**Background**
Film crews want moving shots close to cars, cliffs and buildings, with a box cinema camera that can look up as well as ahead. They need a coaxial camera octocopter: a filming drone with eight rotors in four coaxial pairs and a three-axis stabilised camera head. A specialist maker will build 200 a year and sell them through dealers, who also do the repairs.

**Goals**
- Carry 4.5 kg on the payload mount, counting head, camera and transmitter, with full thrust at least 1.8 times the weight.
- With the reference camera, hover on 1.9 kW for 5 minutes and land with a fifth of the charge left.
- Keep the aircraft out of frame on every heading while it flies level, with the frame's lower edge anywhere from 25° below level to straight up.
- Pan without end at up to 300°/s, and hold the horizon through 45° of bank.
- Pass no more than a tenth of the rotors' vibration in a hover to the head.

**Constraints**
- Reference camera: body 94 x 123 x 104 mm with two 1/4-20 threads 25 mm apart, 24 mm lens, together 1.2 kg. Its video transmitter measures 112 x 50 x 24 mm and weighs 0.15 kg.
- Take-off mass with this camera: 10 kg at most.
- Footprint with propellers fitted: 950 x 800 mm at most.
- Supply: eight-cell lithium packs, 29.6 V nominal, which crews already charge.
- Landing at 1 m/s on hard ground with full payload, without damage.
- A clamp that works loose must not drop the camera or the head.
- The head is balanced by hand for each camera and locked for transport.
- Dealers replace motors, arms and the head with hand tools and a soldering iron.
- Used outdoors in dry weather, 0 to 40 °C.

## Design

## Getting the rotors out of the picture

The view decides the layout. A camera slung below would need legs longer than itself, and would film the rotors as soon as it looked up. So the head stands on top, high enough for the discs to drop out of frame. The lens axis comes 393 mm above the body's middle. The worst rim, on a rear upper disc, is 150 mm up and about 390 mm beyond the lens: atan(243/390) = 32° below level. The price is a top-heavy aircraft half a metre tall.

I expect 9.0 kg with the reference camera, of which head and camera are about 3.7 kg. A full 4.5 kg therefore means 9.8 kg, or 96 N, and 173 N of thrust. I choose 12-inch three-blade propellers, governed at 10,800 rpm. Each shaft then takes 0.49 N m x 1,130 rad/s = 0.55 kW. At a figure of merit of 0.65 a free rotor gives 28 N; eight of them, less 12% for working in pairs, give 200 N. The motors turn 760 rpm/V and need 39 A for this torque, against a 50 A limit.

Thirteen-inch propellers would hover on less power. On these arms, though, the lower blades would pass 3 mm from the tube, where the 12-inch ones leave 12 mm. Longer arms would cure that, but the smaller propeller reaches the targets, so I keep the aircraft compact. Eleven-inch ones would leave 20 mm, but at 9.5 kg, which every screw and cable may bring, they would hover on 2.05 kW and miss the target.

With straight arms at body height and 40 mm feet, the lower motors' shafts would end 12 mm below the ground. Tall legs would cure that and add height under a top-heavy load. Instead each arm is cranked up 50° and back 44°, which lifts the motor axis 77 mm. The lower blades now stay 63 mm off the ground.

The arm is a 25 x 1.5 mm tube of 6061. At full thrust it carries 50 N at 213 mm from the clamp, and 10.6 N m over 614 mm³ is only 17 MPa. The bore, not strength, wants this size: six phase wires and a light lead must pass the root's cross bolt. A carbon arm would be lighter but needs a moulded elbow. Aluminium bends in one piece: freshly solution-treated, at 50 mm radius, both bends in one plane, then aged.

## A sandwich with the head floating on it

Two 7075 plates, 2.5 mm thick and 35 mm apart, hold the arm roots and electronics between them. The 8 Ah pack hangs below, its straps 9.8 mm off the ground. The plates would also be lighter in carbon; I cut windows in the aluminium and accept the rest.

The head stands on a third plate, squeezed between twelve silicone bushes of 35 Shore A. I estimate 165 N/mm for the set; under some 4 kg that gives 32 Hz. The rotors hover near 7,150 rpm, or 119 Hz, 3.7 times as fast, so about 1/(3.7² − 1) = 8% gets through. At 40 Shore A, or some 200 N/mm, it would be over 9%, too near the limit. Rocking is much slower, near 6 Hz by my estimate, because the head is tall and the bushes stand close together. The gimbal motors must hold that out.

## Three equal motors and a sloping roll axis

With a level roll axis, the pan arm would run 175 mm back and 144 mm up. Sloping the axis 38° puts the roll motor low behind the camera and cuts the arm to 142 mm. The slope has a limit: the tilt axis can then lean no more than 90 − 38 = 52° to the deck, so the horizon holds to 52° of bank. That covers 45°.

All three joints use one direct drive, rated 0.42 N m and 1.2 N m at peak. Tilt and roll loads are balanced to about 1 mm, so 2.5 kg asks 0.025 N m. The 3.1 kg on the pan axis stand 12 mm behind it; at 0.5 g of drag that is 0.18 N m. At 360°/s and peak current the winding needs 3.2 A x 7.5 ohm + 2.4 V = 26.4 V, and bridges and leads add about 2 V. The nominal 29.6 V covers that; a nearly empty pack gives slightly less than the peak.

The roll joint's bearings are loaded hardest. About 19 N acts across the axis, 170 mm ahead of the motor's face, and the bearings' middles are 24.5 mm apart. The front one carries 19 x 200/24.5 = 155 N for each g. Its static rating of 2.55 kN is reached at 16 g. A landing at 1 m/s, stopped over about 4 mm of foot and 1 mm of bush, averages 10 g, and peaks at 20 g on an even spring. As drawn, the head is sized only for the average, with the reference camera. A full 4.5 kg puts 0.8 kg more on it, and the bearing then reaches its rating at 12 g.

The pan and roll arms are milled 7075 channels, 24 x 12 mm, with the harness inside. The roll arm is twisted by 3 N m at rest. An open channel would see about 50 MPa of shear, and 500 MPa at 10 g. A 3 mm cover bonded into a rebate closes the section and brings that to 8.5 MPa at rest and 85 MPa at 10 g, in the thin lips beside it. The bond bears about 1.8 MPa at rest.

One thin harness runs through the hollow shafts and arms, with a slip ring at pan. Pins in arc grooves stop roll and tilt before the harness winds up. Both arms, the cradle and the camera's dovetail plate slide for balance, and three thumb screws lock the axes.

## How it is made and put together

At 200 aircraft a year I want few tools. Plates are laser-cut with rounded windows, and the two body plates have their edges broken by 0.3 mm, which isn't drawn. The rotor arms' clamps and the cradle are milled, with pocket corners that suit the cutter. In housings and end shields, bearing seat and register are cut in one set-up, so they run true. Panels, wire guides and motor covers are sintered in PA12. Feet and bumpers must be elastic, so they are moulded in TPU, hollow from one open end. The bushes are pressed in silicone.

I buy motors, propellers, speed controllers, frameless gimbal motors, bearings, slip ring, radios and pack.

Each rotor motor is screwed to its plate first, because the tube later blocks the key. The wires go through the tube, then the clamps close. Arms lie in their saddles, the cross bolts set their roll, and only then are the caps tightened. The lower phases are soldered before the upper speed controller covers them. The head is built from its base outward and slides onto its dovetail; propellers come last. To change an arm, a dealer takes off head, floating plate and top plate and solders six wires. Three of them end under the upper speed controller, whose own wires must come off first if the iron can't get in from the side.

## Against the brief

- **Payload and thrust:** 200/96 = 2.1 times the weight at 4.5 kg, by calculation, and only just 1.8 at 40 °C if the aircraft comes out half a kilogram heavier; to be tested.
- **Hover:** the same rotor sum gives 1.3 kW at the shafts, or 1.74 kW at 75% electrical efficiency. Half a kilogram more would cost another 0.15 kW, so at 9.5 kg the aircraft hovers on 1.9 kW, without margin. At that power, four fifths of 237 Wh lasts 6.0 minutes. Both to be tested. At 40 °C the air is 8% thinner, and 9.5 kg would take 1.97 kW and miss the target. For such days the aircraft must be kept to 9.2 kg, with carbon plates if need be.
- **View:** met for the frame's lower edge. The rims lie 32° below level with the camera level, and about 30° with it tilted 10° down, both below the 25° asked for. A lens pointed much further down does see the rotors.
- **Pan and horizon:** endless pan and 52° of bank, met. The drive is set for 360°/s; to be tested under load.
- **Vibration:** 8% estimated, where bushes a fifth stiffer than my estimate would reach the limit; to be tested.
- **Mass:** 9.0 kg estimated, perhaps 9.5 kg with every screw and cable; to be weighed.
- **Footprint:** met, about 855 x 730 mm of the 950 x 800 mm allowed.
- **Supply:** met, eight cells.
- **Landing:** to be tested, and by these sums missed with a full payload. It is missed with the reference camera too, since the peak is twice the 10 g average and the roll joint's front bearing reaches its rating at 16 g. At 10 g the cover's bond already sees 18 MPa with the reference camera, and about 25 MPa with 0.8 kg more; the roll arm's clamp would then begin to rock just below 10 g. Before release the feet must be made softer and 15 mm taller, to stop it over 20 mm: an even spring then peaks at 1²/0.020 = 50 m/s², or 5 g, and near 7 g if the thrust is already cut. With a full payload the bond then still sees about 18 MPa, and glued samples must prove that it bears this at 40 °C.
- **Loose clamps:** met. End screws hold camera plate and cradle, screws in closed slots hold the arms, and a lock screw holds the head.
- **Balance and locks:** met for the reference camera; others to be tried.
- **Repair:** met, though a motor or an arm is slow work, since the wires of both are soldered inside the body.
- **Weather:** motors and boards are open, for dry use only; heat at 40 °C is to be tested, and so is the flight time with a pack at 0 °C, which gives less.

Other weak spots remain. The feet stand only 141 mm apart across, so with the mass centre some 190 mm up it tips at about 20°. The new ones must stand under the arms' lower bends, 228 mm apart: even 15 mm higher, it then tips only at atan(114/205) = 29°, though the tubes must bear the landing. The main battery rail has no fuse, as is usual, since a blown one would drop the aircraft. So that a short left by soldering can't start a fire, each dealer gets a lead that limits the current to 2 A, for the first switch-on after it. With the rotors stopped and the gimbal off, the boards need only about 0.5 A. A weak joint draws no extra current, so the repair instructions also have dealers tug each soldered wire. The gimbal's drivers survive peak current only because they fall back after 2 s, and that needs a bench test. The new feet aren't in the model yet, which still has the shorter, stiffer ones, 141 mm apart. Their spring shape, their hold on the bent tubes and the stress in those tubes have to be worked out, and then proved by drop tests.

design.py (build123d, millimetres) builds the pieces and their assembly, and ends with product, the parts list, where each made piece names the folder of its shop programs. Its other words: bodies: what moves as one, the first standing still; joins: how the copies of a body hold; joints: a tree, each at 0 in the pose drawn; cables: drawn only; order: each copy with the way it comes from, and how far; show: about six seconds of the product at work; carries: the load of its use; yearly: how many are made in a year; spec: the ratings, loads, sizes and flows of such a product; drives: what moves each axis; tools: tool points with their payload; balances: it walks, flies, swims or balances. Part 1 of 3:

FILE: design.py
"""Coaxial cinema octocopter: four cranked arms, eight rotors, and a three-axis gimbal with a box camera on top."""

from functools import cache
from math import acos, atan, atan2, cos, degrees, hypot, pi, radians, sin, tan

from build123d import *


CLEAR = {1.6: 1.8, 2: 2.4, 2.5: 2.9, 3: 3.4, 4: 4.5, 6.35: 6.6}  # clearance holes
PITCH = {1.6: 0.35, 2: 0.4, 2.5: 0.45, 3: 0.5, 4: 0.7, 5: 0.8, 8: 1.25}
COUNTERBORE = {3: 6, 4: 8, 6.35: 11}
SUNK = 2.24  # a countersunk head over its screw, ISO 10642
BOTTOM = (Align.CENTER, Align.CENTER, Align.MIN)
TOP = (Align.CENTER, Align.CENTER, Align.MAX)


def corners(x, y, at=(0, 0)):
    return [(at[0] + sx * x, at[1] + sy * y) for sy in (-1, 1) for sx in (-1, 1)]


def pair(x, y):
    return [(-x, y), (x, y)]


def polar(r, angle):
    return (r * cos(radians(angle)), r * sin(radians(angle)))


# Arms. An arm's x runs outward from the first bend.
TUBE_D, TUBE_WALL, TUBE_BEND_R = 25, 1.5, 50
KNEE = (114, 118)  # the first bend, in plan
SWEEP, CRANK, DIHEDRAL = 30, 50, 6
ROOT_RUN, RISE_RUN, OUTER_RUN, TIP_RUN = 84, 83, 127, 33  # to the first bend, the second, the motors' axis, the end
ELBOW = polar(RISE_RUN, CRANK)
TIP_AT = (ELBOW[0] + polar(OUTER_RUN, DIHEDRAL)[0], ELBOW[1] + polar(OUTER_RUN, DIHEDRAL)[1])
TIP = Pos(TIP_AT[0], 0, TIP_AT[1]) * Rot(0, -DIHEDRAL, 0)
SPLIT = 0.3  # each clamp half stands this far off the tube's middle, so that it squeezes
ROOT_X, ROOT_L, ROOT_W, ROOT_WAIST, ROOT_LUG = -58, 50, 40, 29, 10
ROOT_SCREWS = corners(20, 15.7, (ROOT_X, 0))
ROOT_WINDOW = (-65, 15, 20)  # middle, length, width
CROSS_BOLT_X, CROSS_BOLT_D = -50, 4.2
TIP_L, TIP_W, TIP_H, TIP_WINDOW = 52, 38, 15.5, (38, 31)
TIP_SCREWS = corners(22, 15.5)
TIP_PIN_X, TIP_PIN_HOLE, TIP_PIN_L = 22.5, 3.1, 30  # a dowel through tube and clamps sets the motors' axis
MOTOR_PLATE = (TIP_L, 44, 3)
MOTOR_SCREWS = [polar(12.5, 45 + 90 * k) for k in range(4)]  # motor base: 4 x M3 on a 25 circle
LEAD_X, LEAD_HOLE, LEAD_BORE = 12, 11, 8.8  # where the phase wires enter the tube
BUMPER = [(0, 46, 39, 7), (4, 45, 38.4, 7), (8, 41.5, 37.4, 7), (11.5, 34, 35.4, 7), (14, 21, 30, 7)]  # depth, width, height, corner
BUMPER_WALL, BUMPER_GRIP = 2, 0.8
LIGHT_D, LIGHT_SOCKET_Y = 21.6, 6.5

# Rotors: 3616 outrunners and 12 inch propellers
BELL_D, STATOR_D, STATOR_H, STATOR_Z = 43, 36, 16, 9
MOTOR_BASE_D, MOTOR_BASE_H, MOTOR_TUBE_H, PROP_SEAT, PROP_STUD = 39, 4, 29, 35.5, 18
PROP_D, PROP_PITCH, PROP_HUB, PROP_NUT_H = 305, 127, 8, 7.1
BLADE = [(6, 9, 5), (18, 14, 3.6), (37, 24, 3), (63, 29, 2.4), (93, 26, 1.9), (122, 20, 1.4), (143, 12.5, 1.1), (PROP_D / 2, 4.4, 0.8)]  # radius, chord, thickness

# Body. Its z = 0 is the middle between the plates.
GAP, PLATE_T, PLATE_EDGE = 35, 2.5, 0.3  # the plates' cut edges are broken on both faces
DECK = GAP / 2 + PLATE_T
FOOT_H, FOOT_TOP_D, FOOT_D, FOOT_WALL, FOOT_FLOOR, FOOT_EDGE = 40, 22, 24, 3.5, 5, 1
BODY = Pos(0, 0, DECK + FOOT_H)
NOSE_Y, TAIL_Y, WAIST_X = -175, 197, 74
FRONT_POSTS, NOSE_POSTS, SIDE_POSTS, TAIL_POSTS = pair(45, -168), pair(17, -168), corners(68, 52), pair(33, 190)
POSTS = FRONT_POSTS + NOSE_POSTS + SIDE_POSTS + TAIL_POSTS
POST_D, EYE_D, PANEL_PLAY = 6, 6.5, 0.4  # printed eyes slide over the standoffs
STACK = 15.25  # half of the 30.5 board pattern
BOARD_T, BOARD_LIFT, ESC_STEP = 1.6, 5, 15
BOARD_Z = -GAP / 2 + BOARD_LIFT
ESC_SIZE, ESC_PADS = (58, 56), (12, 18, 24)
ESC_CAN_D, ESC_CAN_L, ESC_CANS = 10, 12, corners(5.2, 16.4)  # its capacitors
FLIGHT_Y, FLIGHT_SIZE = -92, (46, 54)
FLIGHT_ROW, FLIGHT_SIDE, FLIGHT_INLET_X, THROTTLE_X, LIGHT_X, FAN_SOCKET_X = 23, 19, -17.5, (-5, 5), (12.9, 18.8), 9  # its sockets
POWER_Y, POWER_SIZE, POWER_HOLES = 148, (56, 92), corners(23, 41)
POWER_LEAD_X, POWER_LEAD_Y, POWER_INLET_Y, POWER_SOCKETS = 6, (-40, -26), -11, [(-21, -26), (18, -26)]  # on the board: speed controllers, battery; low voltage and gimbal
OUTLET, OUTLET_POLES, OUTLET_HOLE, OUTLET_PLUG_H = (5.2, 10.2, 8), 5, 2.7, 18  # the gimbal's socket, AMASS XT30
PLUG_AT, PLUG_SIZE, PLUG_POLES = (0, TAIL_POSTS[0][1], 9.8), (32, 15), 16  # the battery's socket, QS8, faces aft between the plates
SOCKET_Y, SOCKET_COLLAR, PLUG_L, PLUG_NOSE, LEAD_LOOP_R = (-9, 20), (2, 3), 36, 12, 22
VIDEO_Y, VIDEO_SIZE, VIDEO_HOLES, VIDEO_HOLE_D = -140, (32.5, 30.5, 14.5), corners(12.75, 12.75), 2
SINK_SIZE, SINK_BASE, SINK_GROOVE, SINK_PITCH, SINK_GROOVES = (46, 32, 8), 2.5, 3.2, 4.4, 4
SINK_SCREWS = [(19.5, 12), (-19.5, -12)]
FAN_S, FAN_T, FAN_BORE, FAN_HOLES = 30, 10, 27.6, corners(12, 12)
RECEIVER_AT = (59, 0)
PILOT_AT, PILOT_W = (0, -187, 16), 20
BATTERY, BATTERY_Y = (112, 264, 26), 11
PAD = (100, 256, 3)
STRAP_Y, STRAP_W, STRAP_T = 44, 20, 1.2
ANTENNA_AT, ANTENNA_LEAN, ANTENNA_L, ANTENNA_SCREW = (64, 34), 47, 190, 8
LOOP_AT, LOOP_SIZE, LOOP_LEAN, LOOP_T, LOOP_FOOT = (16, 20), (14, 27), 20, 5, 3.5
GROMMET_HOLE = 7

# Isolated mount
GIMBAL_Y = -50
DAMPER_D, DAMPER_H, DAMPER_FREE, DAMPER_NECK, DAMPER_EDGE = 23, 8.5, 9.5, 11, 1  # fitted and free height: two bushes squeeze the isolated plate between them
DAMPER_GROOVE = (3.8, 7)  # wide and deep: it makes the bush a soft cup
FRONT_DAMPER, MID_DAMPER, REAR_DAMPER = (72, -150), (45, GIMBAL_Y), (38, 52)  # the middle and rear ones
DAMPERS = pair(*FRONT_DAMPER) + pair(*MID_DAMPER) + pair(*REAR_DAMPER)
ISOLATED_T, ISOLATED_WAIST, ADAPTER_LIFT = 3, 55, 10
ADAPTER, ADAPTER_SCREWS = (64, 90, 6), corners(24, 39)
DOVE_W, DOVE_LAND, DOVE_FLANK, DOVE_H = 38, 1.5, 4.5, 10  # Arca-Swiss dovetail: 38 wide, flanks at 45 degrees
JAW_X, JAW_OUT, JAW_L, JAW_H, JAW_SCREW_Y, JAW_HEEL, JAW_LIFT, JAW_NOSE = 24, 31, 68, 8, 29, 3, 0.8, 15
JAW_HEAD_Z = 5  # the base jaws' screws are sunk, so that the gimbal slides over them
SHOE_L, SHOE_SCREWS, HEAD_DEPTH, SHOE_POCKETS, DOVE_POCKET = 90, corners(8, 10), 4.5, [(0, -26), (0, 26)], 8
SHOE_LOCK = (0, -40)  # a screw here locks the shoe in its jaws
ISOLATED_Z = DECK + DAMPER_H
ADAPTER_Z = ISOLATED_Z + ISOLATED_T + ADAPTER_LIFT
BASE_Z = ADAPTER_Z + ADAPTER[2] + DOVE_H

# Gimbal joint, three alike. z = 0 is the housing's front face
JOINT_D, JOINT_L, PAN_HOUSING_L, COVER_H, COVER_WALL, COVER_EDGE = 56, 37.2, 48, 4.2, 1.2, 2.5  # for bearings and drivers of stock parts
BEARING_BORE, BEARING_D, BEARING_W, LIP_D, LIP_T = 17, 30, 7, 26, 1  # 6903, static rating 2.55 kN; the roll joint's front one carries 150 N for each g
# The rear outer ring is bonded on the shield's floor and carries the pan joint's weight. The front one slides, and its wave washer presses the same way
FRONT_SEAT_D, REAR_SEAT_D, SHAFT_D = BEARING_D + 0.01, BEARING_D + 0.03, BEARING_BORE + 0.01
BOSS_D, FRONT_WALL, COIL_ROOM_D, STACK_SEAT_D, SHIELD_D = 33.6, 7.2, 48, 50.05, 51
FACE_POCKET_R, FACE_POCKET_W, FACE_POCKET_DEEP, FACE_POCKET_GAP = 20.2, 6.4, 5, 22  # lightens the housings that move; the gap, in degrees, spares the lock's hole
STACK_Z, STACK_L, COIL_L, ROTOR_BORE = -11.7, 14, 22, 26
WAVE_H, RING_T, RING_GROOVE_D = 0.7, 1, 16.2
FRONT_BEARING_Z = -LIP_T - WAVE_H - BEARING_W
REAR_BEARING_Z = STACK_Z - STACK_L - 0.5 - BEARING_W
SHIELD_Z, SHIELD_WEB_Z, DRIVER_Z, SHIELD_RECESS_D = -30.7, -34.2, -36.2, 39
SHIELD_SCREW_Z, SHIELD_SCREWS, SHIELD_CORE_R = -33.4, (60, 180, 300), 16.5
DRIVER_D, DRIVER_T, DRIVER_BORE = 50, 1, 16
DRIVER_SOCKETS, CAN_SOCKETS, PHASE_SOCKET = [(14.5, -1), (-14.5, 2)], [(12.5, -10), (-6, -11.5)], (0, 13.8)  # on its back: the harness in and out; the motor
DRIVER_SCREWS = [polar(22.3, a) for a in (30, 150, 270)]
PHASE_WAY, PHASE_WAY_SIZE = (0, 21), (12.4, 4.2)  # a slot in the shield and a notch in the board pass the motor's plug, Molex Pico-Lock 1.5, 5 ways
FLANGE_Z, FLANGE_T, SHOULDER_D, SHAFT_END, SHAFT_BORE = 0.5, 4, 20, -35.2, 8
FLANGE_TOP = FLANGE_Z + FLANGE_T
FLANGE_SCREWS = corners(16, 16)
MAGNET_D, MAGNET_BORE, MAGNET_T, ANGLE_SENSOR_R = 15, 10, 3, 10.6  # the magnet stands in the board's bore, beside the sensor: 35 to 90 mT
DRIVE_PIN_D, PIN_GRIP, DRIVE_PIN_Z, KEYWAY_W, KEYWAY_TO = 3, 0.02, STACK_Z - STACK_L / 2, 3.1, 10.5
STOP_R, STOP_GROOVE_W, STOP_GROOVE_DEEP, STOP_FROM, STOP_TO = 25.8, 2.6, 1.8, 29, 366
LUG_X, LUG_END, LUG_SLOT_X, LUG_SCREW_Y, LUG_HEAD_Z = 31, 35, 26.5, 7.5, -30
LUG_WAY = (4.2, 7.8)  # like the shaft's bore and the arms' ways, it passes the harness's plugs: Molex Pico-Lock 2.0, 2 ways, 7 x 2
ROLL_SLOT_Z, TILT_SLOT_Z = -13, -21  # where the arms meet their motors
STOP_PIN_D, STOP_HOLE_D, PIN_DEPTH, LEAD_IN = 2, 2.03, 4, 0.3
# Transport locks: a thumb screw on each output is screwed into a hole in its housing when the camera looks ahead, with its horizon level and its lens 23 degrees up
LOCK_R, LOCK_HOLE_D, LOCK_BACKED_OUT, LOCK_HEAD = 31.5, 4.2, 4, (11, 3)
CAP_LOCK_R, CAP_LOCK_ANGLE, PAN_ZERO, ROLL_ZERO = 21, 68, -90, 90  # roll and pan are locked through their caps; each output's angle at zero
CAP_LOCK = polar(CAP_LOCK_R, CAP_LOCK_ANGLE)
CAP_H, CAP_HEAD_Z, CAP_EDGE, CAP_SLOT_W = 19, 16.7, 1.5, 24.15
# The slip ring hangs on a carrier behind the pan motor, and a soft tube turns its rotor
SLIP_D, SLIP_L, SLIP_FLANGE, SLIP_STUB, SLIP_Z = 12.5, 21, (24, 1.5), (5, 4.5), -45.5
SLIP_SCREWS = [polar(9, a) for a in (30, 150, 270)]
CARRIER_T, CARRIER_FOOT, COUPLING_L = 4.5, 2, 12

# Gimbal links
PAN_Z, CROSSING_Z = 167, 348  # over the body's middle: the pan motor's face, and where pan and roll axes meet
# The 3.1 kg on the pan axis stand 12 behind it. That axis lies along the thrust, so only drag works on them: 0.18 N m at 0.5 g. The pan arm has 15 of slide to take it out
ROLL_SLOPE, TILT_AHEAD, ROLL_FACE, TILT_FACE = 38, 23, 185, 90
PAN_POSE, ROLL_POSE, TILT_POSE = 76, -42, 46  # tilt: down from level
PAN_SPEED, ROLL_RANGE, TILT_RANGE = 360, (-95, 240), (-214, 112)
LINK_T, LINK_W, LINK_WALL, LINK_FLOOR, LINK_COVER_T, LINK_BEND_R, LINK_SOLID = 12, 24, 1.8, 1.5, 3, 16, 12
LINK_Z = FLANGE_TOP + LINK_T / 2
LINK_CLAMPED, LINK_END_WAY_D, LINK_FORK, LUG_SLOT_W = 18, 8, 7, LINK_T + 0.05  # an arm is solid from its tip to this far past the axis
REBATE_W, REBATE_DEEP, REBATE_END, REBATE_R, LINK_COVER_PLAY = 10.4, LINK_COVER_T + 0.1, 7.5, 3.2, 0.15  # the cover lies sunk between two lips, clear of clamps and slots
WAY_CUTTER_D, WAY_W, WAY_DEEP, WAY_RUN = 25, 8, 8, (-15, 4)  # the harness's groove lets an arm slide for balance
SLIDE_SLOT_W, SLIDE_SLOT_DEEP = 3.2, 2.5  # a screw in the cap runs in this closed slot, and ends the slide there
PAN_DROP = CROSSING_Z - PAN_Z - LINK_Z
PAN_LEG = ROLL_FACE - TILT_AHEAD - ROLL_SLOT_Z  # the rising leg, along the roll axis from the pan axis
PAN_KNEE = (PAN_LEG - PAN_DROP * sin(radians(ROLL_SLOPE))) / cos(radians(ROLL_SLOPE))
PAN_RISE = PAN_DROP * cos(radians(ROLL_SLOPE)) - PAN_KNEE * sin(radians(ROLL_SLOPE)) - LUG_SLOT_X
PAN_PATH = [(45, 0), (-PAN_KNEE, 0), (-PAN_KNEE - PAN_RISE * sin(radians(ROLL_SLOPE)), PAN_RISE * cos(radians(ROLL_SLOPE)))]
ROLL_SIDE = -TILT_FACE + TILT_SLOT_Z
ROLL_PATH = [(49, 0), (-75, 0), (ROLL_SIDE, 60), (ROLL_SIDE, ROLL_FACE - LINK_Z - LUG_SLOT_X)]
BAR_W, BAR_T, BAR_L, BAR_DISC_T, BAR_MOUTH_D, LOCK_ANGLE = 18, 7, 110, 4, 10, -15
BAR_STOP = (0, 5 - BAR_L)  # a screw's head here keeps a loosened cradle on the bar

# Gimbal base, from its foot up: radius and height
BASE_H = PAN_Z - PAN_HOUSING_L - BASE_Z
BASE_SPIGOT, BASE_BORE, BASE_MOUTH, BASE_FLOOR, BASE_LEDGE = 8.5, 34, 44, 8, 55
BASE_SKIN = [(25, 0), (25, 3), (BASE_BORE / 2 + PLATE_T, 9), (BASE_BORE / 2 + PLATE_T, 21), (22.5, 29), (22.5, 49), (JOINT_D / 2, BASE_H - 2), (JOINT_D / 2, BASE_H)]
BASE_SCREW_Z, BUTTON_Z, BASE_INLET_Z = BASE_H + 4.5, 42, 15
BASE_SCREWS, BUTTON_D, BUTTON_PITCH = (0, 90, 180, 270), 8, 0.75
BASE_INLETS = (90, 140)  # grommets for the supply and for the link receiver's lead
HATCH_ANGLE, HATCH_Z, HATCH, HATCH_EDGE, HATCH_SEAT = 270, 39, (20, 19, 7), 3, 3  # the cover on the base's front: wide, high, proud
HATCH_HOLE_D, HATCH_HOLE_Z, HATCH_SCREW_Z = 10, 43, 34.5  # the leads inside are laid through this hole
RADIO, RADIO_AT, STALK_AT, STALK_D = (4, 18, 11), (-36, 0, 13), (36.5, 7.5), 3  # the link receiver
CONTROL_THREAD, CONTROL_CORE = 5.5, 7
CONTROL_SOCKETS = {"supply": (1, 12.6), "link": (-12.6, 0), "button": (12.4, 0), "pan": (14.2, 1.5), "ring": (-14.2, 1.5)}
CONTROL_D, CONTROL_BORE, CONTROL_SCREWS = 43.6, 16.5, [polar(19.3, a) for a in (90, 210, 330)]

# Cradle and camera, about the crossing of roll and tilt; the lens looks to -y.
SEAT_AT = (34, 25)  # the middle of the jaws; the camera's screws, riser and plate are measured from it
CAMERA_Y, CAMERA_Z, CAMERA = -11.5, 30.5, (94, 123, 104)
LENS_L, LENS_D, LENS_THREAD = 63, 58, 42
VIDEO_PLUG, VIDEO_PLUG_L = (30, -30), 10
RISER, RISER_Y, RISER_WINDOW_X, CAMERA_SCREWS = (50, 70, 20), -24, 14.5, (-37, -12)
SEAT_Z = CAMERA_Z - CAMERA[2] / 2 - RISER[2] - DOVE_H
CAMERA_PLATE_Y, PLATE_END = (-142, 52), 8
SAFETY_SCREWS = [(0, CAMERA_PLATE_Y[0] + PLATE_END / 2), (0, CAMERA_PLATE_Y[1] - PLATE_END / 2)]  # their heads keep a loosened plate in its jaws
BAR_X = -TILT_FACE + FLANGE_TOP
CRADLE_T, CRADLE_W, CRADLE_HEAD, CRADLE_HEAD_H, CRADLE_PAD_L = 12, 36, 18, 22, 68
CRADLE_SCREWS, CRADLE_THREAD, CRADLE_CORE, CRADLE_CLAMP_T = corners(13.5, 6), 9, 11, 4
CRADLE_WINDOW = [(-61, -12), (-26, -7), (-26, 28), (-61, 11)]
CRADLE_POCKETS, CRADLE_FLOOR = [((-28, -5), (25, 36)), ((22.5, 0), (14, 44))], 3  # under the jaws: middle and size
SENSOR_POCKET, SENSOR_SIZE, SENSOR_SCREWS, SENSOR_WAY, SENSOR_WAY_D = (26, 61, 7), (24, 42), [(0, -17.5), (0, 8)], (0, 25.5), 8.5
SENSOR_SOCKETS = [(-8.2, 17.5), (6, 15.8)]  # transmitter, harness
SENDER, SENDER_AT, SENDER_SCREWS = (112, 50, 24), (-1, 0, SEAT_Z - 37), [(-50, -7), (-50, 7)]  # x and y from the jaws' middle


def outline(points):
    """A face inside (x, y) or (x, y, corner radius) points."""
    ends = []
    for before, here, after in zip(points[-1:] + points[:-1], points, points[1:] + points[:1]):
        p, r = Vector(here[:2]), here[2] if len(here) > 2 else 0
        a, b = (Vector(before[:2]) - p).normalized(), (Vector(after[:2]) - p).normalized()
        half = radians(a.get_angle(b)) / 2
        ends.append((p + a * r / tan(half), p + (a + b).normalized() * (r / sin(half) - r), p + b * r / tan(half)) if r else (p, None, p))
    edges = []
    for (start, middle, end), following in zip(ends, ends[1:] + ends[:1]):
        if middle is not None:
            edges.append(Edge.make_three_point_arc(start, middle, end))
        if (following[0] - end).length > 1e-6:
            edges.append(Edge.make_line(end, following[0]))
    face = Face(Wire(edges))
    return face if face.normal_at().Z > 0 else -face


def both_sides(half):
    return half + [(-p[0], *p[1:]) for p in reversed(half)]


def turned(profile):
    """A solid of revolution about z from (radius, z) points."""
    with BuildPart() as blank:
        with BuildSketch(Plane.XZ):
            add(outline(profile))
        revolve(axis=Axis.Z)
    return blank.part


def rod(start, end, d):
    start, end = Vector(start), Vector(end)
    return Solid.make_cylinder(d / 2, (end - start).length, Plane(start, z_dir=end - start))


def pins(places, d, z0, z1):
    return [rod((x, y, z0), (x, y, z1), d) for x, y in places]


def radial(angle, r0, r1, z, d):
    return rod((*polar(r0, angle), z), (*polar(r1, angle), z), d)


def countersink(at, inward, d):
    rim = d * SUNK / 2
    return Solid.make_cone(rim + 0.5, d / 2, rim + 0.5 - d / 2, Plane(Vector(at) - Vector(inward) * 0.5, z_dir=inward))


def ring(outside, bore, height):
    with BuildPart() as part:
        Cylinder(outside / 2, height, align=BOTTOM)
        Cylinder(bore / 2, height, align=BOTTOM, mode=Mode.SUBTRACT)
    return part.part


def root_point(x, y, sx=1, sy=1):
    """A point of an arm's root in the body's plan."""
    c, s = polar(1, SWEEP)
    return (sx * (KNEE[0] + x * c - y * s), sy * (KNEE[1] + x * s + y * c))


QUARTERS = [(1, -1), (-1, -1), (1, 1), (-1, 1)]
ROOT_HOLES = [root_point(x, y, *q) for q in QUARTERS for x, y in ROOT_SCREWS]
CROSS_BOLTS = [root_point(CROSS_BOLT_X, 0, *q) for q in QUARTERS]
LOBE = (ROOT_X + ROOT_L / 2 + 1, ROOT_W / 2 + 1.5)
FLANK = [(*root_point(LOBE[0], LOBE[1], 1, -1), 4), (*root_point(LOBE[0], -LOBE[1], 1, -1), 4), (WAIST_X, -62, 12), (WAIST_X, 62, 12),
         (*root_point(LOBE[0], -LOBE[1]), 4), (*root_point(*LOBE), 4), (39, 138, 25), (39, TAIL_Y, 6)]
ESC_HOLES, FLIGHT_HOLES = corners(STACK, STACK), corners(STACK, STACK, (0, FLIGHT_Y))
ANTENNA_HOLES = [(sx * ANTENNA_AT[0], ANTENNA_AT[1] + sy * ANTENNA_SCREW) for sx, sy in QUARTERS]


# ---- Frame


@cache
def make_bottom_plate():
    with BuildPart() as plate:
        with BuildSketch():
            add(outline(both_sides([(52, NOSE_Y, 6), *FLANK])))
            with Locations(*POSTS, *ROOT_HOLES, *ESC_HOLES, *FLIGHT_HOLES, *[(x, y + POWER_Y) for x, y in POWER_HOLES], *[(x, y + VIDEO_Y) for x, y in SINK_SCREWS]):
                Circle(CLEAR[3] / 2, mode=Mode.SUBTRACT)
            with Locations(*CROSS_BOLTS):
                Circle(CLEAR[4] / 2, mode=Mode.SUBTRACT)
            with Locations(*[(x, y + VIDEO_Y) for x, y in VIDEO_HOLES]):
                Circle(VIDEO_HOLE_D / 2, mode=Mode.SUBTRACT)
            with Locations(*corners(BATTERY[0] / 2 + 0.5, STRAP_Y)):
                SlotOverall(STRAP_W + 4, 3, rotation=90, mode=Mode.SUBTRACT)
            for at, size in [(pair(36, 0), (28, 58)), ([(0, 0)], (18, 44)), ([(0, -48)], (84, 22)), ([(0, 48)], (84, 22)), ([(0, 82)], (48, 30))]:
                with Locations(*at):
                    RectangleRounded(*size, 6, mode=Mode.SUBTRACT)  # windows behind the battery
        extrude(amount=PLATE_T)
    return plate.part


@cache
def make_top_plate():
    x, y = FRONT_DAMPER
    ear = [(52, NOSE_Y, 6), (x + 12, y - 10, 9), (x + 12, y + 12, 10), (52, y + 13, 5), (52, FLANK[0][1], 5)]
    with BuildPart() as plate:
        with BuildSketch():
            add(outline(both_sides(ear + FLANK)))
            with Locations(*POSTS, *ROOT_HOLES, *ANTENNA_HOLES, *DAMPERS):
                Circle(CLEAR[3] / 2, mode=Mode.SUBTRACT)
            with Locations(*CROSS_BOLTS):
                Circle(CLEAR[4] / 2, mode=Mode.SUBTRACT)
            with Locations((0, VIDEO_Y)):
                Circle(FAN_BORE / 2, mode=Mode.SUBTRACT)  # the fan's inlet
            with Locations(*pair(ANTENNA_AT[0] - 4, ANTENNA_AT[1])):
                Circle(GROMMET_HOLE / 2, mode=Mode.SUBTRACT)  # grommets
            for at, size in [(pair(29, -4), (46, 56)), ([(0, FLIGHT_Y)], (44, 46)), ([(0, -50)], (56, 22)), ([(0, 52)], (48, 40)), ([(0, 122)], (48, 40)), ([(0, 168)], (46, 34))]:
                with Locations(*at):
                    RectangleRounded(*size, 7, mode=Mode.SUBTRACT)  # cooling windows
        extrude(amount=PLATE_T)
    return plate.part


@cache
def make_isolated_plate():
    (fx, fy), (rx, ry), ear = FRONT_DAMPER, REAR_DAMPER, DAMPER_D / 2
    half = [(fx + ear, fy - ear, 11), (fx + ear, fy + 9, 10), (ISOLATED_WAIST, fy + 30, 20), (ISOLATED_WAIST, GIMBAL_Y + 20, 40), (rx + ear, ry - 50, 40), (rx + ear, ry + ear, 11)]
    with BuildPart() as plate:
        with BuildSketch():
            add(outline(both_sides(half)))
            with Locations(*[(x, y + GIMBAL_Y) for x, y in ADAPTER_SCREWS]):
                Circle(CLEAR[4] / 2, mode=Mode.SUBTRACT)
            with Locations(*DAMPERS):
                Circle(DAMPER_NECK / 2, mode=Mode.SUBTRACT)
            for y, size in [(-126, (84, 46)), (GIMBAL_Y, (54, 62)), (17, (64, 36))]:
                with Locations((0, y)):
                    RectangleRounded(*size, 8, mode=Mode.SUBTRACT)
        extrude(amount=ISOLATED_T)
    return plate.part


@cache
def make_battery_pad():
    """It keeps the whole pack off the screw heads under the bottom plate."""
    heads = [*ESC_HOLES, *FLIGHT_HOLES, *[(x, y + POWER_Y) for x, y in POWER_HOLES[:2]], *[hole for hole in ROOT_HOLES if abs(hole[0]) < PAD[0] / 2]]
    with BuildPart() as pad:
        with BuildSketch():
            with Locations((0, BATTERY_Y)):
                RectangleRounded(*PAD[:2], 8)
            for at, size in [(pair(33, 0), (20, 58)), (pair(35, -109), (16, 12)), ([(0, -50), (0, 50)], (80, 26)), ([(0, 85)], (52, 28)), ([(0, 124)], (80, 16)), ([(0, -92)], (52, 16))]:
                with Locations(*at):
                    RectangleRounded(*size, 5, mode=Mode.SUBTRACT)
            with Locations(*heads):
                Circle(3.5, mode=Mode.SUBTRACT)
        extrude(amount=PAD[2])
    return pad.part


@cache
def make_socket_holder():
    """It slides over the tail's standoffs. The battery socket's collar drops into its groove, and the top plate shuts it in"""
    (x, y), (rim, collar), top, seat = TAIL_POSTS[1], SOCKET_COLLAR, GAP / 2 - PANEL_PLAY, PLUG_AT[2] - PLUG_SIZE[1] / 2
    with BuildPart() as holder:
        with BuildSketch(Plane.XY.offset(seat - 6)):
            with Locations((0, y)):
                Rectangle(2 * x, POST_D + 3.4)
        extrude(amount=top - seat + 6)
        add(pins(TAIL_POSTS, POST_D + 3.4, -GAP / 2, top))
        add(pins(TAIL_POSTS, EYE_D, -GAP / 2, top), mode=Mode.SUBTRACT)
        for width, length, floor in ((PLUG_SIZE[0], 20, seat), (PLUG_SIZE[0] + 2 * rim, collar, seat - rim - 0.2)):
            with Locations((0, y, floor)):
                Box(width + 0.4, length + 0.4, GAP, align=BOTTOM, mode=Mode.SUBTRACT)
    return holder.part


@cache
def make_side_panel():
    height, length, wall = GAP - PANEL_PLAY, 118, 2
    with BuildPart() as panel:
        with BuildSketch():
            with Locations((POST_D / 2 + 0.3 + wall / 2, 0)):
                RectangleRounded(wall, length, 0.8)
            with Locations((0, -SIDE_POSTS[-1][1]), (0, SIDE_POSTS[-1][1])):
                Circle(POST_D / 2 + 1.9)
                Circle(EYE_D / 2, mode=Mode.SUBTRACT)
        extrude(amount=height)
        with BuildSketch(Plane.YZ):
            with Locations(*[(y, height / 2) for y in range(-35, 36, 7)]):
                SlotOverall(23, 3.2, rotation=75)
        extrude(amount=10, mode=Mode.SUBTRACT)
    return panel.part


@cache
def make_nose_mount():
    half, cheek, low, high, front = 21.5, 3.5, -GAP / 2, GAP / 2 - PANEL_PLAY, PILOT_AT[1] - 11
    with BuildPart() as nose:
        with BuildSketch(Plane.XY.offset(low)):
            with Locations((0, NOSE_Y + 1.5)):
                Rectangle(2 * half, 4)
            with Locations(*NOSE_POSTS):
                Circle(POST_D / 2 + 1.7)
                Circle(EYE_D / 2, mode=Mode.SUBTRACT)
        extrude(amount=high - low)
        with BuildSketch(Plane.YZ):  # the chin under the camera
            add(outline([(NOSE_Y - 0.3, low), (NOSE_Y - 0.3, 2), (front, 2), (front, -1.5), (NOSE_Y - 4, low)]))
        extrude(amount=half, both=True)
        with BuildSketch(Plane.YZ):
            add(outline([(NOSE_Y + 4, low + 3), (NOSE_Y + 4, -1), (front + 5, -1), (NOSE_Y - 3, low + 3)]))
        extrude(amount=11, both=True, mode=Mode.SUBTRACT)
        with BuildSketch(Plane.YZ.offset(PILOT_W / 2), Plane.YZ.offset(-PILOT_W / 2 - cheek)):
            add(outline([(NOSE_Y - 0.3, 1), (NOSE_Y - 0.3, 26), (front, 26, 6), (front, 1)]))
            with Locations(PILOT_AT[1:]):
                Circle(CLEAR[2] / 2, mode=Mode.SUBTRACT)
        extrude(amount=cheek)
        add(rod((0, NOSE_Y - 1, 11), (0, NOSE_Y + 5, 11), 8), mode=Mode.SUBTRACT)  # the camera's lead
    return nose.part


ANTENNA_SEAT = Pos(0, 0, 9) * Rot(0, ANTENNA_LEAN, 0)


@cache
def make_antenna_mount():
    with BuildPart() as mount:
        with BuildSketch():
            RectangleRounded(17, 2 * ANTENNA_SCREW + 8, 3)
        extrude(amount=9)
        with Locations(ANTENNA_SEAT * Pos(0, 0, -3)):
            Cylinder(5.5, 15, align=BOTTOM)
        with Locations(ANTENNA_SEAT):
            Cylinder(3.6, 12, align=BOTTOM, mode=Mode.SUBTRACT)  # the antenna's ferrule is bonded in
            Cylinder(2.4, 7, align=TOP, mode=Mode.SUBTRACT)
        add(pins([(-4, 0)], 7.4, 0, 5) + pins([(0, -ANTENNA_SCREW), (0, ANTENNA_SCREW)], 2.3, 0, 9), mode=Mode.SUBTRACT)
        with Locations((-4, 0, 0)):
            Cylinder(4.8, 1.2, align=BOTTOM, mode=Mode.SUBTRACT)  # room for the grommet
    return mount.part


@cache
def make_antenna_loop():
    """A hoop that holds one of the receiver's wire antennas."""
    with BuildPart() as loop:
        with BuildSketch(Plane.XZ):
            with Locations(LOOP_AT):
                SlotOverall(LOOP_SIZE[1], LOOP_SIZE[0], rotation=90 - LOOP_LEAN)
            add(outline([(4, 0), (11, 0), (16, 8), (9, 12), (4, LOOP_FOOT)]))
            with Locations(LOOP_AT):
                SlotOverall(LOOP_SIZE[1] - 7, LOOP_SIZE[0] - 7, rotation=90 - LOOP_LEAN, mode=Mode.SUBTRACT)
        extrude(amount=LOOP_T / 2, both=True)
        with BuildSketch():
            with Locations((2, 0)):
                SlotOverall(12, 8)
            Circle(CLEAR[3] / 2, mode=Mode.SUBTRACT)
        extrude(amount=LOOP_FOOT)
    return loop.part


DAMPER_SKIN = [(POST_D / 2, 0), (DAMPER_D / 2, 0, DAMPER_EDGE), (DAMPER_D / 2 - 0.5, DAMPER_FREE, 4), (POST_D / 2, DAMPER_FREE)]


def damper_groove():
    r, (width, depth) = DAMPER_NECK / 2, DAMPER_GROOVE
    return turned([(r, 0), (r + width, 0), (r + width - 0.4, depth, 1), (r + 0.2, depth, 1)])


@cache
def make_damper_bush():
    """Silicone of 35 Shore A, drawn at its free height. Its neck reaches half way through the isolated plate.
    Twelve give about 165 N/mm, so the gimbal bounces near 32 Hz; the rotors turn 3.7 times as fast in a hover."""
    with BuildPart() as bush:
        add(turned(DAMPER_SKIN))
        Cylinder(DAMPER_NECK / 2, ISOLATED_T / 2, align=TOP)
        Cylinder(POST_D / 2, ISOLATED_T, mode=Mode.SUBTRACT)
        add(damper_groove(), mode=Mode.SUBTRACT)
    return bush.part


FOOT_SKIN = [(0, 0), (FOOT_TOP_D / 2, 0), (FOOT_D / 2, -FOOT_H, FOOT_EDGE), (FOOT_D / 2 - FOOT_WALL, -FOOT_H, FOOT_EDGE), (FOOT_TOP_D / 2 - FOOT_WALL, -FOOT_FLOOR, 1), (0, -FOOT_FLOOR)]


@cache
def make_foot():
    with BuildPart() as foot:
        add(turned(FOOT_SKIN))
        add(turned([(0, 0), (3.85, 0), (3.9, -FOOT_FLOOR), (0, -FOOT_FLOOR)]), mode=Mode.SUBTRACT)  # grips a metal sleeve
    return foot.part


@cache
def make_heat_sink():
    with BuildPart() as sink:
        with BuildSketch():
            RectangleRounded(*SINK_SIZE[:2], 2)
        extrude(amount=SINK_SIZE[2])
        with BuildSketch(Plane.XY.offset(SINK_BASE)):
            with GridLocations(1, SINK_PITCH, 1, SINK_GROOVES):
                Rectangle(SINK_SIZE[0], SINK_GROOVE)
        extrude(amount=SINK_SIZE[2], mode=Mode.SUBTRACT)
        add(pins(FAN_HOLES + SINK_SCREWS, 3, 0, SINK_SIZE[2]), mode=Mode.SUBTRACT)
    return sink.part


# ---- Arms


@cache
def make_arm_tube():
    end = (TIP * Pos(TIP_RUN, 0, 0)).position
    with BuildPart() as tube:
        with BuildLine(Plane.XZ):
            FilletPolyline((-ROOT_RUN, 0), (0, 0), ELBOW, (end.X, end.Z), radius=TUBE_BEND_R)
        with BuildSketch(Plane.YZ.offset(-ROOT_RUN)):
            Circle(TUBE_D / 2)
            Circle(TUBE_D / 2 - TUBE_WALL, mode=Mode.SUBTRACT)
        sweep()
        with Locations((CROSS_BOLT_X, 0, 0)):
            Cylinder(CROSS_BOLT_D / 2, 2 * TUBE_D, mode=Mode.SUBTRACT)
        with Locations(TIP * Pos(LEAD_X, 0, 0)):
            Cylinder(LEAD_HOLE / 2, 2 * TUBE_D, mode=Mode.SUBTRACT)
        with Locations(TIP * Pos(TIP_PIN_X, 0, 0)):
            Cylinder(TIP_PIN_HOLE / 2, 2 * TUBE_D, mode=Mode.SUBTRACT)
    return tube.part


def root_half(screw_hole):
    """Half of an arm's root connector, above the tube's axis."""
    a, b, w, waist = ROOT_X - ROOT_L / 2, ROOT_X + ROOT_L / 2, ROOT_W / 2, ROOT_WAIST / 2
    side = [(a, w, 2), (a + ROOT_LUG, w, 2), (a + ROOT_LUG, waist, 3.5), (b - ROOT_LUG, waist, 3.5), (b - ROOT_LUG, w, 2), (b, w, 2)]
    with BuildPart() as half:
        with BuildSketch(Plane.XY.offset(SPLIT)):
            add(outline(side + [(x, -y, r) for x, y, r in reversed(side)]))
            with Locations((ROOT_WINDOW[0], 0)):
                RectangleRounded(*ROOT_WINDOW[1:], 3.5, mode=Mode.SUBTRACT)
            with Locations(*ROOT_SCREWS):
                Circle(screw_hole / 2, mode=Mode.SUBTRACT)
            with Locations((CROSS_BOLT_X, 0)):
                Circle(CROSS_BOLT_D / 2, mode=Mode.SUBTRACT)
        extrude(amount=GAP / 2 - SPLIT)
        add(rod((a, 0, 0), (b, 0, 0), TUBE_D), mode=Mode.SUBTRACT)
    return half.part


@cache
def make_root_saddle():
    return root_half(CLEAR[3])


@cache
def make_root_cap():
    return root_half(3)


@cache
def make_wire_guide():
    """A liner in the tube's root, whose pillar keeps the wires off the cross bolt. Its flange stands between the plates, so it can't turn"""
    outside = TUBE_D - 2 * TUBE_WALL - 0.5
    with BuildPart() as guide:
        add(rod((-ROOT_RUN, 0, 0), (CROSS_BOLT_X + 7, 0, 0), outside))
        with BuildSketch(Plane.YZ.offset(-ROOT_RUN)):
            RectangleRounded(TUBE_D - 1, GAP - PANEL_PLAY, 2)
        extrude(amount=-1.5)
        add(rod((-ROOT_RUN - 1.5, 0, 0), (CROSS_BOLT_X + 7, 0, 0), outside - 2.4), mode=Mode.SUBTRACT)
        with Locations((CROSS_BOLT_X, 0, 0)):
            Cylinder(3.4, outside - 1.6)
            Cylinder(2.2, TUBE_D, mode=Mode.SUBTRACT)
    return guide.part


@cache
def make_tip_clamp():
    with BuildPart() as half:
        with BuildSketch(Plane.XY.offset(SPLIT)):
            RectangleRounded(TIP_L, TIP_W, 2)
            RectangleRounded(*TIP_WINDOW, 5.5, mode=Mode.SUBTRACT)  # the motor's screw heads and leads
            with Locations(*TIP_SCREWS):
                Circle(CLEAR[3] / 2, mode=Mode.SUBTRACT)
            with Locations((TIP_PIN_X, 0)):
                Circle(TIP_PIN_HOLE / 2, mode=Mode.SUBTRACT)
        extrude(amount=TIP_H - SPLIT)
        add(rod((-TIP_L / 2, 0, 0), (TIP_L / 2, 0, 0), TUBE_D), mode=Mode.SUBTRACT)
    return half.part


@cache
def make_motor_plate():
    with BuildPart() as plate:
        with BuildSketch():
            RectangleRounded(*MOTOR_PLATE[:2], 5)
            Circle(3.5, mode=Mode.SUBTRACT)
            with Locations(*TIP_SCREWS, *MOTOR_SCREWS):
                Circle(CLEAR[3] / 2, mode=Mode.SUBTRACT)
            with Locations((LEAD_X, 0)):
                Circle(LEAD_HOLE / 2, mode=Mode.SUBTRACT)
        extrude(amount=MOTOR_PLATE[2])
    return plate.part


@cache
def make_lead_grommet():
    """It lines the holes of tube and motor plate, and its collar is shut in between them"""
    r, bore, low, seat, top = LEAD_HOLE / 2, LEAD_BORE / 2, TUBE_D / 2 - 2.8, TUBE_D / 2, TIP_H + MOTOR_PLATE[2]
    return turned([(bore, low), (r, low), (r, seat), (r + 1, seat), (r + 1, TIP_H), (r, TIP_H), (r, top), (bore, top)])


def bumper_body(wall=0):
    sections = []
    for depth, width, height, corner in BUMPER:
        inward = wall * depth / BUMPER[-1][0]
        with BuildSketch(Plane.XY.offset(depth - inward)) as section:
            RectangleRounded(height - 2 * wall, width - 2 * wall + 1.2 * inward, corner - wall)
        sections.append(section.sketch.face().outer_wire())
    return Solid.make_loft(sections)


def bumper_socket():
    r = (TUBE_D - BUMPER_GRIP) / 2
    return turned([(r, 0), (r + 1.8, 0), (r + 2.1, BUMPER[-1][0]), (r - 0.3, BUMPER[-1][0])])


@cache
def make_bumper():
    """Translucent: the arm's light shines through it."""
    with BuildPart() as bumper:
        add(bumper_body())
        add(bumper_body(BUMPER_WALL).cut(bumper_socket()), mode=Mode.SUBTRACT)
    return bumper.part


# ---- Dovetails


def dovetail(y0, y1):
    half = [(DOVE_W / 2, 0), (DOVE_W / 2, DOVE_LAND), (DOVE_W / 2 - DOVE_FLANK, DOVE_LAND + DOVE_FLANK), (DOVE_W / 2 - DOVE_FLANK, DOVE_H)]
    with BuildPart() as bar:
        with BuildSketch(Plane.XZ.offset(-y1)):
            add(outline(both_sides(half)))
        extrude(amount=y1 - y0)
    return bar.part


JAW_FLANK_AT = DOVE_W / 2 + DOVE_LAND - 0.04  # x + z along its flank, which is drawn as it presses on the dovetail's


JAW_SCREWS = [(JAW_X, -JAW_SCREW_Y), (JAW_X, JAW_SCREW_Y)]


def jaw(hole):
    """It rocks on its heel, so that its screws press the flank down on the dovetail."""
    section = [(JAW_OUT, 0), (JAW_OUT, JAW_H), (JAW_NOSE, JAW_H), (JAW_NOSE, JAW_FLANK_AT - JAW_NOSE), (JAW_FLANK_AT - JAW_LIFT, JAW_LIFT),
               (JAW_OUT - JAW_HEEL, JAW_LIFT), (JAW_OUT - JAW_HEEL, 0)]
    with BuildPart() as part:
        with BuildSketch(Plane.XZ):
            add(outline(section))
        extrude(amount=JAW_L / 2, both=True)
        add(pins(JAW_SCREWS, hole, 0, JAW_H), mode=Mode.SUBTRACT)
    return part.part


@cache
def make_base_jaw():
    with BuildPart() as part:
        add(jaw(CLEAR[4]))
        add(pins(JAW_SCREWS, COUNTERBORE[4], JAW_HEAD_Z, JAW_H), mode=Mode.SUBTRACT)
    return part.part


@cache
def make_camera_jaw():
    return jaw(4)


@cache
def make_gimbal_adapter():
    with BuildPart() as adapter:
        with BuildSketch():
            RectangleRounded(*ADAPTER[:2], 5)
            RectangleRounded(26, 70, 6, mode=Mode.SUBTRACT)
            with Locations(*ADAPTER_SCREWS, *corners(JAW_X, JAW_SCREW_Y), SHOE_LOCK):
                Circle(2, mode=Mode.SUBTRACT)
        extrude(amount=ADAPTER[2])
    return adapter.part


@cache
def make_gimbal_shoe():
    with BuildPart() as shoe:
        add(dovetail(-SHOE_L / 2, SHOE_L / 2))
        add(pins([*SHOE_SCREWS, SHOE_LOCK], CLEAR[4], 0, DOVE_H) + pins(SHOE_SCREWS, COUNTERBORE[4], 0, HEAD_DEPTH), mode=Mode.SUBTRACT)
        with BuildSketch():
            with Locations(*SHOE_POCKETS):
                RectangleRounded(21, 18, 5.5)
        extrude(amount=DOVE_POCKET, mode=Mode.SUBTRACT)
    return shoe.part


@cache
def make_camera_plate():
    screws = [(0, y) for y in CAMERA_SCREWS]
    with BuildPart() as plate:
        add(dovetail(*CAMERA_PLATE_Y))
        add(pins(screws, CLEAR[6.35], 0, DOVE_H) + pins(screws, COUNTERBORE[6.35], 0, HEAD_DEPTH), mode=Mode.SUBTRACT)  # 1/4-20 camera screws
        add(pins(SAFETY_SCREWS, 4, 0, DOVE_H), mode=Mode.SUBTRACT)
        with BuildSketch():
            for y0, y1 in ((CAMERA_PLATE_Y[0] + PLATE_END, CAMERA_SCREWS[0] - 10), (CAMERA_SCREWS[1] + 10, CAMERA_PLATE_Y[1] - PLATE_END)):
                with Locations((0, (y0 + y1) / 2)):
                    RectangleRounded(22, y1 - y0, 5.5)
        extrude(amount=DOVE_POCKET, mode=Mode.SUBTRACT)
    return plate.part


@cache
def make_camera_riser():
    with BuildPart() as riser:
        with BuildSketch():
            with Locations((0, RISER_Y)):
                RectangleRounded(*RISER[:2], 5)
            with Locations(*[(0, y) for y in CAMERA_SCREWS]):
                Circle(CLEAR[6.35] / 2, mode=Mode.SUBTRACT)
            with Locations(*pair(RISER_WINDOW_X, RISER_Y)):
                RectangleRounded(16, RISER[1] - 6, 5.5, mode=Mode.SUBTRACT)
        extrude(amount=RISER[2])
    return riser.part


# ---- Gimbal joint


def teardrop(inset=0):
    """The outline of a motor housing with the lug that takes its arm."""
    r, x, y = JOINT_D / 2 - inset, LUG_END - inset, LINK_W / 2 - inset * 0.7
    touch = degrees(atan2(y, x) + acos(r / hypot(x, y)))
    with BuildSketch() as sketch:
        Circle(r)
        add(outline([(0, 0), polar(r, -touch), (x, -y, 3 - inset), (x, y, 3 - inset), polar(r, touch)]))
    return sketch.sketch


def housing_bore(length):
    """Bearing seat, room for the coils, stator seat and the end shield's register."""
    seat = FRONT_SEAT_D / 2
    return [(LIP_D / 2, 0), (LIP_D / 2, -LIP_T), (seat, -LIP_T), (seat, LEAD_IN - FRONT_WALL), (seat + LEAD_IN, -FRONT_WALL),
            (COIL_ROOM_D / 2, -FRONT_WALL), (COIL_ROOM_D / 2, STACK_Z), (STACK_SEAT_D / 2, STACK_Z),
            (STACK_SEAT_D / 2, SHIELD_Z), (SHIELD_D / 2, SHIELD_Z), (SHIELD_D / 2, LEAD_IN - length), (SHIELD_D / 2 + LEAD_IN, -length)]


def shield_screw_holes():
    return [h for a in SHIELD_SCREWS for h in (radial(a, SHIELD_D / 2 - 1, JOINT_D / 2, SHIELD_SCREW_Z, CLEAR[2.5]),
                                               countersink((*polar(JOINT_D / 2, a), SHIELD_SCREW_Z), (*polar(-1, a), 0), 2.5))]


LUG_SCREWS = [(LUG_X, -LUG_SCREW_Y), (LUG_X, LUG_SCREW_Y)]
PAN_LOCK, ROLL_LOCK = (polar(CAP_LOCK_R, CAP_LOCK_ANGLE + zero) for zero in (PAN_ZERO, ROLL_ZERO))
TILT_LOCK = (LOCK_R, 0)


def motor_housing(slot_z, lock):
    with BuildPart() as housing:
        extrude(teardrop(), amount=-JOINT_L)
        add(turned([(0, 0), *housing_bore(JOINT_L), (0, -JOINT_L)]), mode=Mode.SUBTRACT)
        with BuildSketch():
            with BuildLine():
                arc = CenterArc((0, 0), FACE_POCKET_R, CAP_LOCK_ANGLE + ROLL_ZERO + FACE_POCKET_GAP, 360 - 2 * FACE_POCKET_GAP)
            SlotArc(arc, FACE_POCKET_W)
        extrude(amount=-FACE_POCKET_DEEP, mode=Mode.SUBTRACT)
        with Locations((LUG_SLOT_X + 10, 0, slot_z)):
            Box(20, JOINT_D, LUG_SLOT_W, mode=Mode.SUBTRACT)
        with BuildSketch(Plane.XY.offset(slot_z)):
            with Locations((LUG_X, 0)):
                SlotOverall(LUG_WAY[1], LUG_WAY[0], rotation=90)
        extrude(amount=-JOINT_L, mode=Mode.SUBTRACT)
        add(pins(LUG_SCREWS, 3, slot_z, 0) + pins(LUG_SCREWS, CLEAR[3], -JOINT_L, slot_z), mode=Mode.SUBTRACT)
        add(pins(LUG_SCREWS, COUNTERBORE[3], -JOINT_L, LUG_HEAD_Z), mode=Mode.SUBTRACT)
        add(pins([(STOP_R, 0)], STOP_HOLE_D, -PIN_DEPTH, 0) + pins([lock], LOCK_HOLE_D, -PIN_DEPTH, 0), mode=Mode.SUBTRACT)  # stop pin and transport lock
        for hole in shield_screw_holes():
            add(hole, mode=Mode.SUBTRACT)
    return housing.part


@cache
def make_roll_housing():
    return motor_housing(ROLL_SLOT_Z, ROLL_LOCK)


@cache
def make_tilt_housing():
    return motor_housing(TILT_SLOT_Z, TILT_LOCK)


PAN_HOUSING_PROFILE = [*housing_bore(PAN_HOUSING_L), (JOINT_D / 2, -PAN_HOUSING_L), (JOINT_D / 2, 0)]
COLLAR_Z = BASE_Z + BASE_SCREW_Z - PAN_Z


@cache
def make_pan_housing():
    with BuildPart() as housing:
        add(turned(PAN_HOUSING_PROFILE))
        add([radial(a, SHIELD_D / 2 - 1, JOINT_D / 2, COLLAR_Z, CLEAR[3]) for a in BASE_SCREWS] + pins([PAN_LOCK], LOCK_HOLE_D, -PIN_DEPTH, 0), mode=Mode.SUBTRACT)
        for hole in shield_screw_holes():
            add(hole, mode=Mode.SUBTRACT)
    return housing.part


RING_Z = REAR_BEARING_Z - RING_T


RING_GROOVE = (REAR_BEARING_Z, RING_Z - 0.1)

def shaft_profile():
    r, bore, rim, spigot, shoulder, end = SHAFT_D / 2, SHAFT_BORE / 2, JOINT_D / 2, (MAGNET_BORE - 0.05) / 2, FRONT_BEARING_Z + BEARING_W, SHAFT_END - MAGNET_T
    return [(bore + 0.5, FLANGE_TOP), (rim - LEAD_IN, FLANGE_TOP), (rim, FLANGE_TOP - LEAD_IN), (rim, FLANGE_Z), (SHOULDER_D / 2, FLANGE_Z), (SHOULDER_D / 2, shoulder), (r, shoulder),
            (r, RING_GROOVE[0]), (RING_GROOVE_D / 2, RING_GROOVE[0]), (RING_GROOVE_D / 2, RING_GROOVE[1]), (r, RING_GROOVE[1]), (r, SHAFT_END + LEAD_IN), (r - LEAD_IN, SHAFT_END),
            (spigot, SHAFT_END), (spigot, end + LEAD_IN), (spigot - LEAD_IN, end), (bore + LEAD_IN, end), (bore, end + LEAD_IN), (bore, FLANGE_TOP - 0.5)]


@cache
def make_joint_shaft():
    with BuildPart() as shaft:
        add(turned(shaft_profile()))
        add(pins(FLANGE_SCREWS, 3, FLANGE_Z, FLANGE_TOP) + pins([CAP_LOCK], LOCK_HOLE_D, FLANGE_Z, FLANGE_TOP), mode=Mode.SUBTRACT)
        add(radial(0, 0, SHAFT_D / 2, DRIVE_PIN_Z, DRIVE_PIN_D - PIN_GRIP), mode=Mode.SUBTRACT)
        with BuildSketch(Plane.XY.offset(FLANGE_Z)):  # the stop pin runs in this groove
            with BuildLine():
                arc = CenterArc((0, 0), STOP_R, STOP_FROM, STOP_TO - STOP_FROM)
            SlotArc(arc, STOP_GROOVE_W)
        extrude(amount=STOP_GROOVE_DEEP, mode=Mode.SUBTRACT)
    return shaft.part


def sleeve_profile():
    bore, nose, seat, low = (SHAFT_D + 0.03) / 2, SHOULDER_D / 2, (ROTOR_BORE - 0.03) / 2, STACK_Z - STACK_L
    front, rear = FRONT_BEARING_Z, REAR_BEARING_Z + BEARING_W
    return [(bore + LEAD_IN, front), (nose, front), (nose, STACK_Z + 1.5), (seat + 1, STACK_Z + 1.5), (seat + 1, STACK_Z), (seat, STACK_Z), (seat, low + LEAD_IN), (seat - LEAD_IN, low),
            (nose, low), (nose, rear), (bore, rear), (bore, front - LEAD_IN)]


@cache
def make_rotor_sleeve():
    with BuildPart() as sleeve:
        add(turned(sleeve_profile()))
        with Locations((KEYWAY_TO / 2, 0, DRIVE_PIN_Z)):
            Box(KEYWAY_TO, KEYWAY_W, 2 * STACK_L, mode=Mode.SUBTRACT)
    return sleeve.part


def shield_profile():
    front, floor, seat, rim = REAR_BEARING_Z + BEARING_W, REAR_BEARING_Z, REAR_SEAT_D / 2, (SHIELD_D - 0.03) / 2
    return [(seat + LEAD_IN, front), (BOSS_D / 2, front), (BOSS_D / 2, SHIELD_Z), (rim - LEAD_IN, SHIELD_Z), (rim, SHIELD_Z - LEAD_IN), (rim, DRIVER_Z), (SHIELD_RECESS_D / 2, DRIVER_Z),
            (SHIELD_RECESS_D / 2, SHIELD_WEB_Z), (LIP_D / 2, SHIELD_WEB_Z), (LIP_D / 2, floor), (seat, floor), (seat, front - LEAD_IN)]


@cache
def make_end_shield():
    with BuildPart() as shield:
        add(turned(shield_profile()))
        with BuildSketch(Plane.XY.offset(DRIVER_Z)):
            with Locations(PHASE_WAY):
                SlotOverall(*PHASE_WAY_SIZE)
        extrude(amount=SHIELD_Z - DRIVER_Z, mode=Mode.SUBTRACT)
        add(pins(DRIVER_SCREWS, 2, DRIVER_Z, SHIELD_Z), mode=Mode.SUBTRACT)
        add([radial(a, SHIELD_RECESS_D / 2 - 1, SHIELD_D / 2, SHIELD_SCREW_Z, 2.5) for a in SHIELD_SCREWS], mode=Mode.SUBTRACT)
        add([radial(a, SHIELD_CORE_R, SHIELD_D / 2, SHIELD_SCREW_Z, 2.05) for a in SHIELD_SCREWS], mode=Mode.SUBTRACT)
    return shield.part


@cache
def make_motor_cover():
    back = -JOINT_L - COVER_H
    with BuildPart() as cover:
        extrude(Pos(0, 0, -JOINT_L) * teardrop(), amount=-COVER_H)
        fillet(cover.edges().group_by(Axis.Z)[0], COVER_EDGE)
        extrude(Pos(0, 0, -JOINT_L) * teardrop(1.6), amount=COVER_WALL - COVER_H, mode=Mode.SUBTRACT)
        add(pins(DRIVER_SCREWS, 5, back + 0.5, -JOINT_L))
        add(pins(DRIVER_SCREWS, CLEAR[2], back, -JOINT_L), mode=Mode.SUBTRACT)
        add([countersink((x, y, back), (0, 0, 1), 2) for x, y in DRIVER_SCREWS], mode=Mode.SUBTRACT)
    return cover.part


@cache
def make_clamp_cap():
    with BuildPart() as cap:
        add(turned([(0, FLANGE_TOP + SPLIT), (JOINT_D / 2, FLANGE_TOP + SPLIT), (JOINT_D / 2, CAP_H - CAP_EDGE), (JOINT_D / 2 - CAP_EDGE, CAP_H), (0, CAP_H)]))
        with Locations((0, 0, LINK_Z)):
            Box(2 * JOINT_D, CAP_SLOT_W, LINK_T, mode=Mode.SUBTRACT)
        add(pins(FLANGE_SCREWS, CLEAR[3], FLANGE_TOP, CAP_H) + pins(FLANGE_SCREWS, COUNTERBORE[3], CAP_HEAD_Z, CAP_H), mode=Mode.SUBTRACT)
        add(pins([CAP_LOCK], 4, FLANGE_TOP, CAP_H) + [radial(90, 0, JOINT_D / 2, LINK_Z, 3)], mode=Mode.SUBTRACT)  # transport lock, and the slide's stop screw
    return cap.part


@cache
def make_ring_carrier():
    """Three legs stand on the pan driver's screws, and hold the slip ring on the shaft's axis."""
    board, r, leg = DRIVER_Z - DRIVER_T, hypot(*DRIVER_SCREWS[0]), (17.2, 19.8)
    side = [(0, SLIP_Z), (leg[1], SLIP_Z, 1), (leg[1], board - CARRIER_FOOT), (r, board - CARRIER_FOOT), (r, board), (leg[0], board), (leg[0], SLIP_Z + CARRIER_T, 1), (0, SLIP_Z + CARRIER_T)]
    with BuildPart() as carrier:
        with BuildSketch(*[Plane.XZ.rotated((0, 0, degrees(atan2(y, x)))) for x, y in DRIVER_SCREWS]):
            add(outline(side))
        extrude(amount=2.8, both=True)
        add(pins(DRIVER_SCREWS, 5.6, board - CARRIER_FOOT, board) + pins([(0, 0)], SLIP_FLANGE[0], SLIP_Z, SLIP_Z + CARRIER_T))
        add(pins(DRIVER_SCREWS, CLEAR[2], SLIP_Z, board) + pins(SLIP_SCREWS, 1.7, SLIP_Z, board) + pins([(0, 0)], MAGNET_BORE, SLIP_Z, board), mode=Mode.SUBTRACT)
        add([countersink((x, y, board - CARRIER_FOOT), (0, 0, 1), 2) for x, y in DRIVER_SCREWS], mode=Mode.SUBTRACT)
    return carrier.part


# ---- Gimbal links


def band(path, width, start=0, end=0, corner=0):
    """A strip along path with round bends, shortened at its ends. The far end's corners are the lead-in to a housing's slot."""
    points = [Vector(p) for p in path]
    ways = [(b - a).normalized() for a, b in zip(points, points[1:])]
    points[0], points[-1] = points[0] + ways[0] * start, points[-1] - ways[-1] * end
    sides = []
    for side in (1, -1):
        row = []
        for k, p in enumerate(points):
            a, b = ways[max(k - 1, 0)], ways[min(k, len(ways) - 1)]
            q = p + Vector(0, 0, side).cross(a + b) * (width / 2 / (1 + a.dot(b)))
            bend = LINK_BEND_R - side * width / 2 * (1 if a.cross(b).Z > 0 else -1)
            row.append((q.X, q.Y, bend if 0 < k < len(ways) else corner or (3 if k == 0 else 0.8)))
        sides.append(row)
    return outline(sides[0] + sides[1][::-1])


def link_end(path):
    """At the end that a motor housing takes: x runs back into the link, y across its thickness."""
    return Plane(origin=path[-1], x_dir=Vector(path[-2]) - Vector(path[-1]), z_dir=(0, 0, 1))


WAY_Y = WAY_DEEP - (LINK_T + WAY_CUTTER_D) / 2
LINK_END_HOLES = (-LUG_SCREW_Y, LUG_SCREW_Y)
REBATE_Z = LINK_W / 2 - REBATE_DEEP


def rebate(path):
    """The cover's seat runs out at the tip, and stops short of the screw holes at the far end."""
    return extrude(Pos(0, 0, REBATE_Z) * band(path, REBATE_W, -5, REBATE_END, REBATE_R), amount=REBATE_DEEP, mode=Mode.PRIVATE)


def link(path):
    """A hollow gimbal arm."""
    top, end, screw = LINK_W / 2, link_end(path), LUG_X - LUG_SLOT_X
    with BuildPart() as arm:
        extrude(Pos(0, 0, top) * band(path, LINK_T), amount=-LINK_W)
        add(rebate(path), mode=Mode.SUBTRACT)
        extrude(Pos(0, 0, top) * band(path, LINK_T - 2 * LINK_WALL, path[0][0] + LINK_CLAMPED, LINK_SOLID, 3.5), amount=LINK_FLOOR - LINK_W, mode=Mode.SUBTRACT)
        with BuildSketch():
            SlotCenterPoint((sum(WAY_RUN) / 2, WAY_Y), (WAY_RUN[1], WAY_Y), WAY_CUTTER_D)
            with Locations(end):
                Rectangle(2 * LINK_FORK, 2 * LINK_T)  # the harness turns into the lug here
        extrude(amount=WAY_W / 2, both=True, mode=Mode.SUBTRACT)
        with BuildSketch(Plane.XY.offset(-top)):
            SlotCenterPoint((sum(WAY_RUN) / 2, 0), (WAY_RUN[1], 0), SLIDE_SLOT_W)
        extrude(amount=SLIDE_SLOT_DEEP, mode=Mode.SUBTRACT)
        add([end * rod((screw, -LINK_T, z), (screw, LINK_T, z), CLEAR[3]) for z in LINK_END_HOLES], mode=Mode.SUBTRACT)
        add(end * rod((0, 0, 0), (LINK_SOLID + 4, 0, 0), LINK_END_WAY_D), mode=Mode.SUBTRACT)
    return arm.part
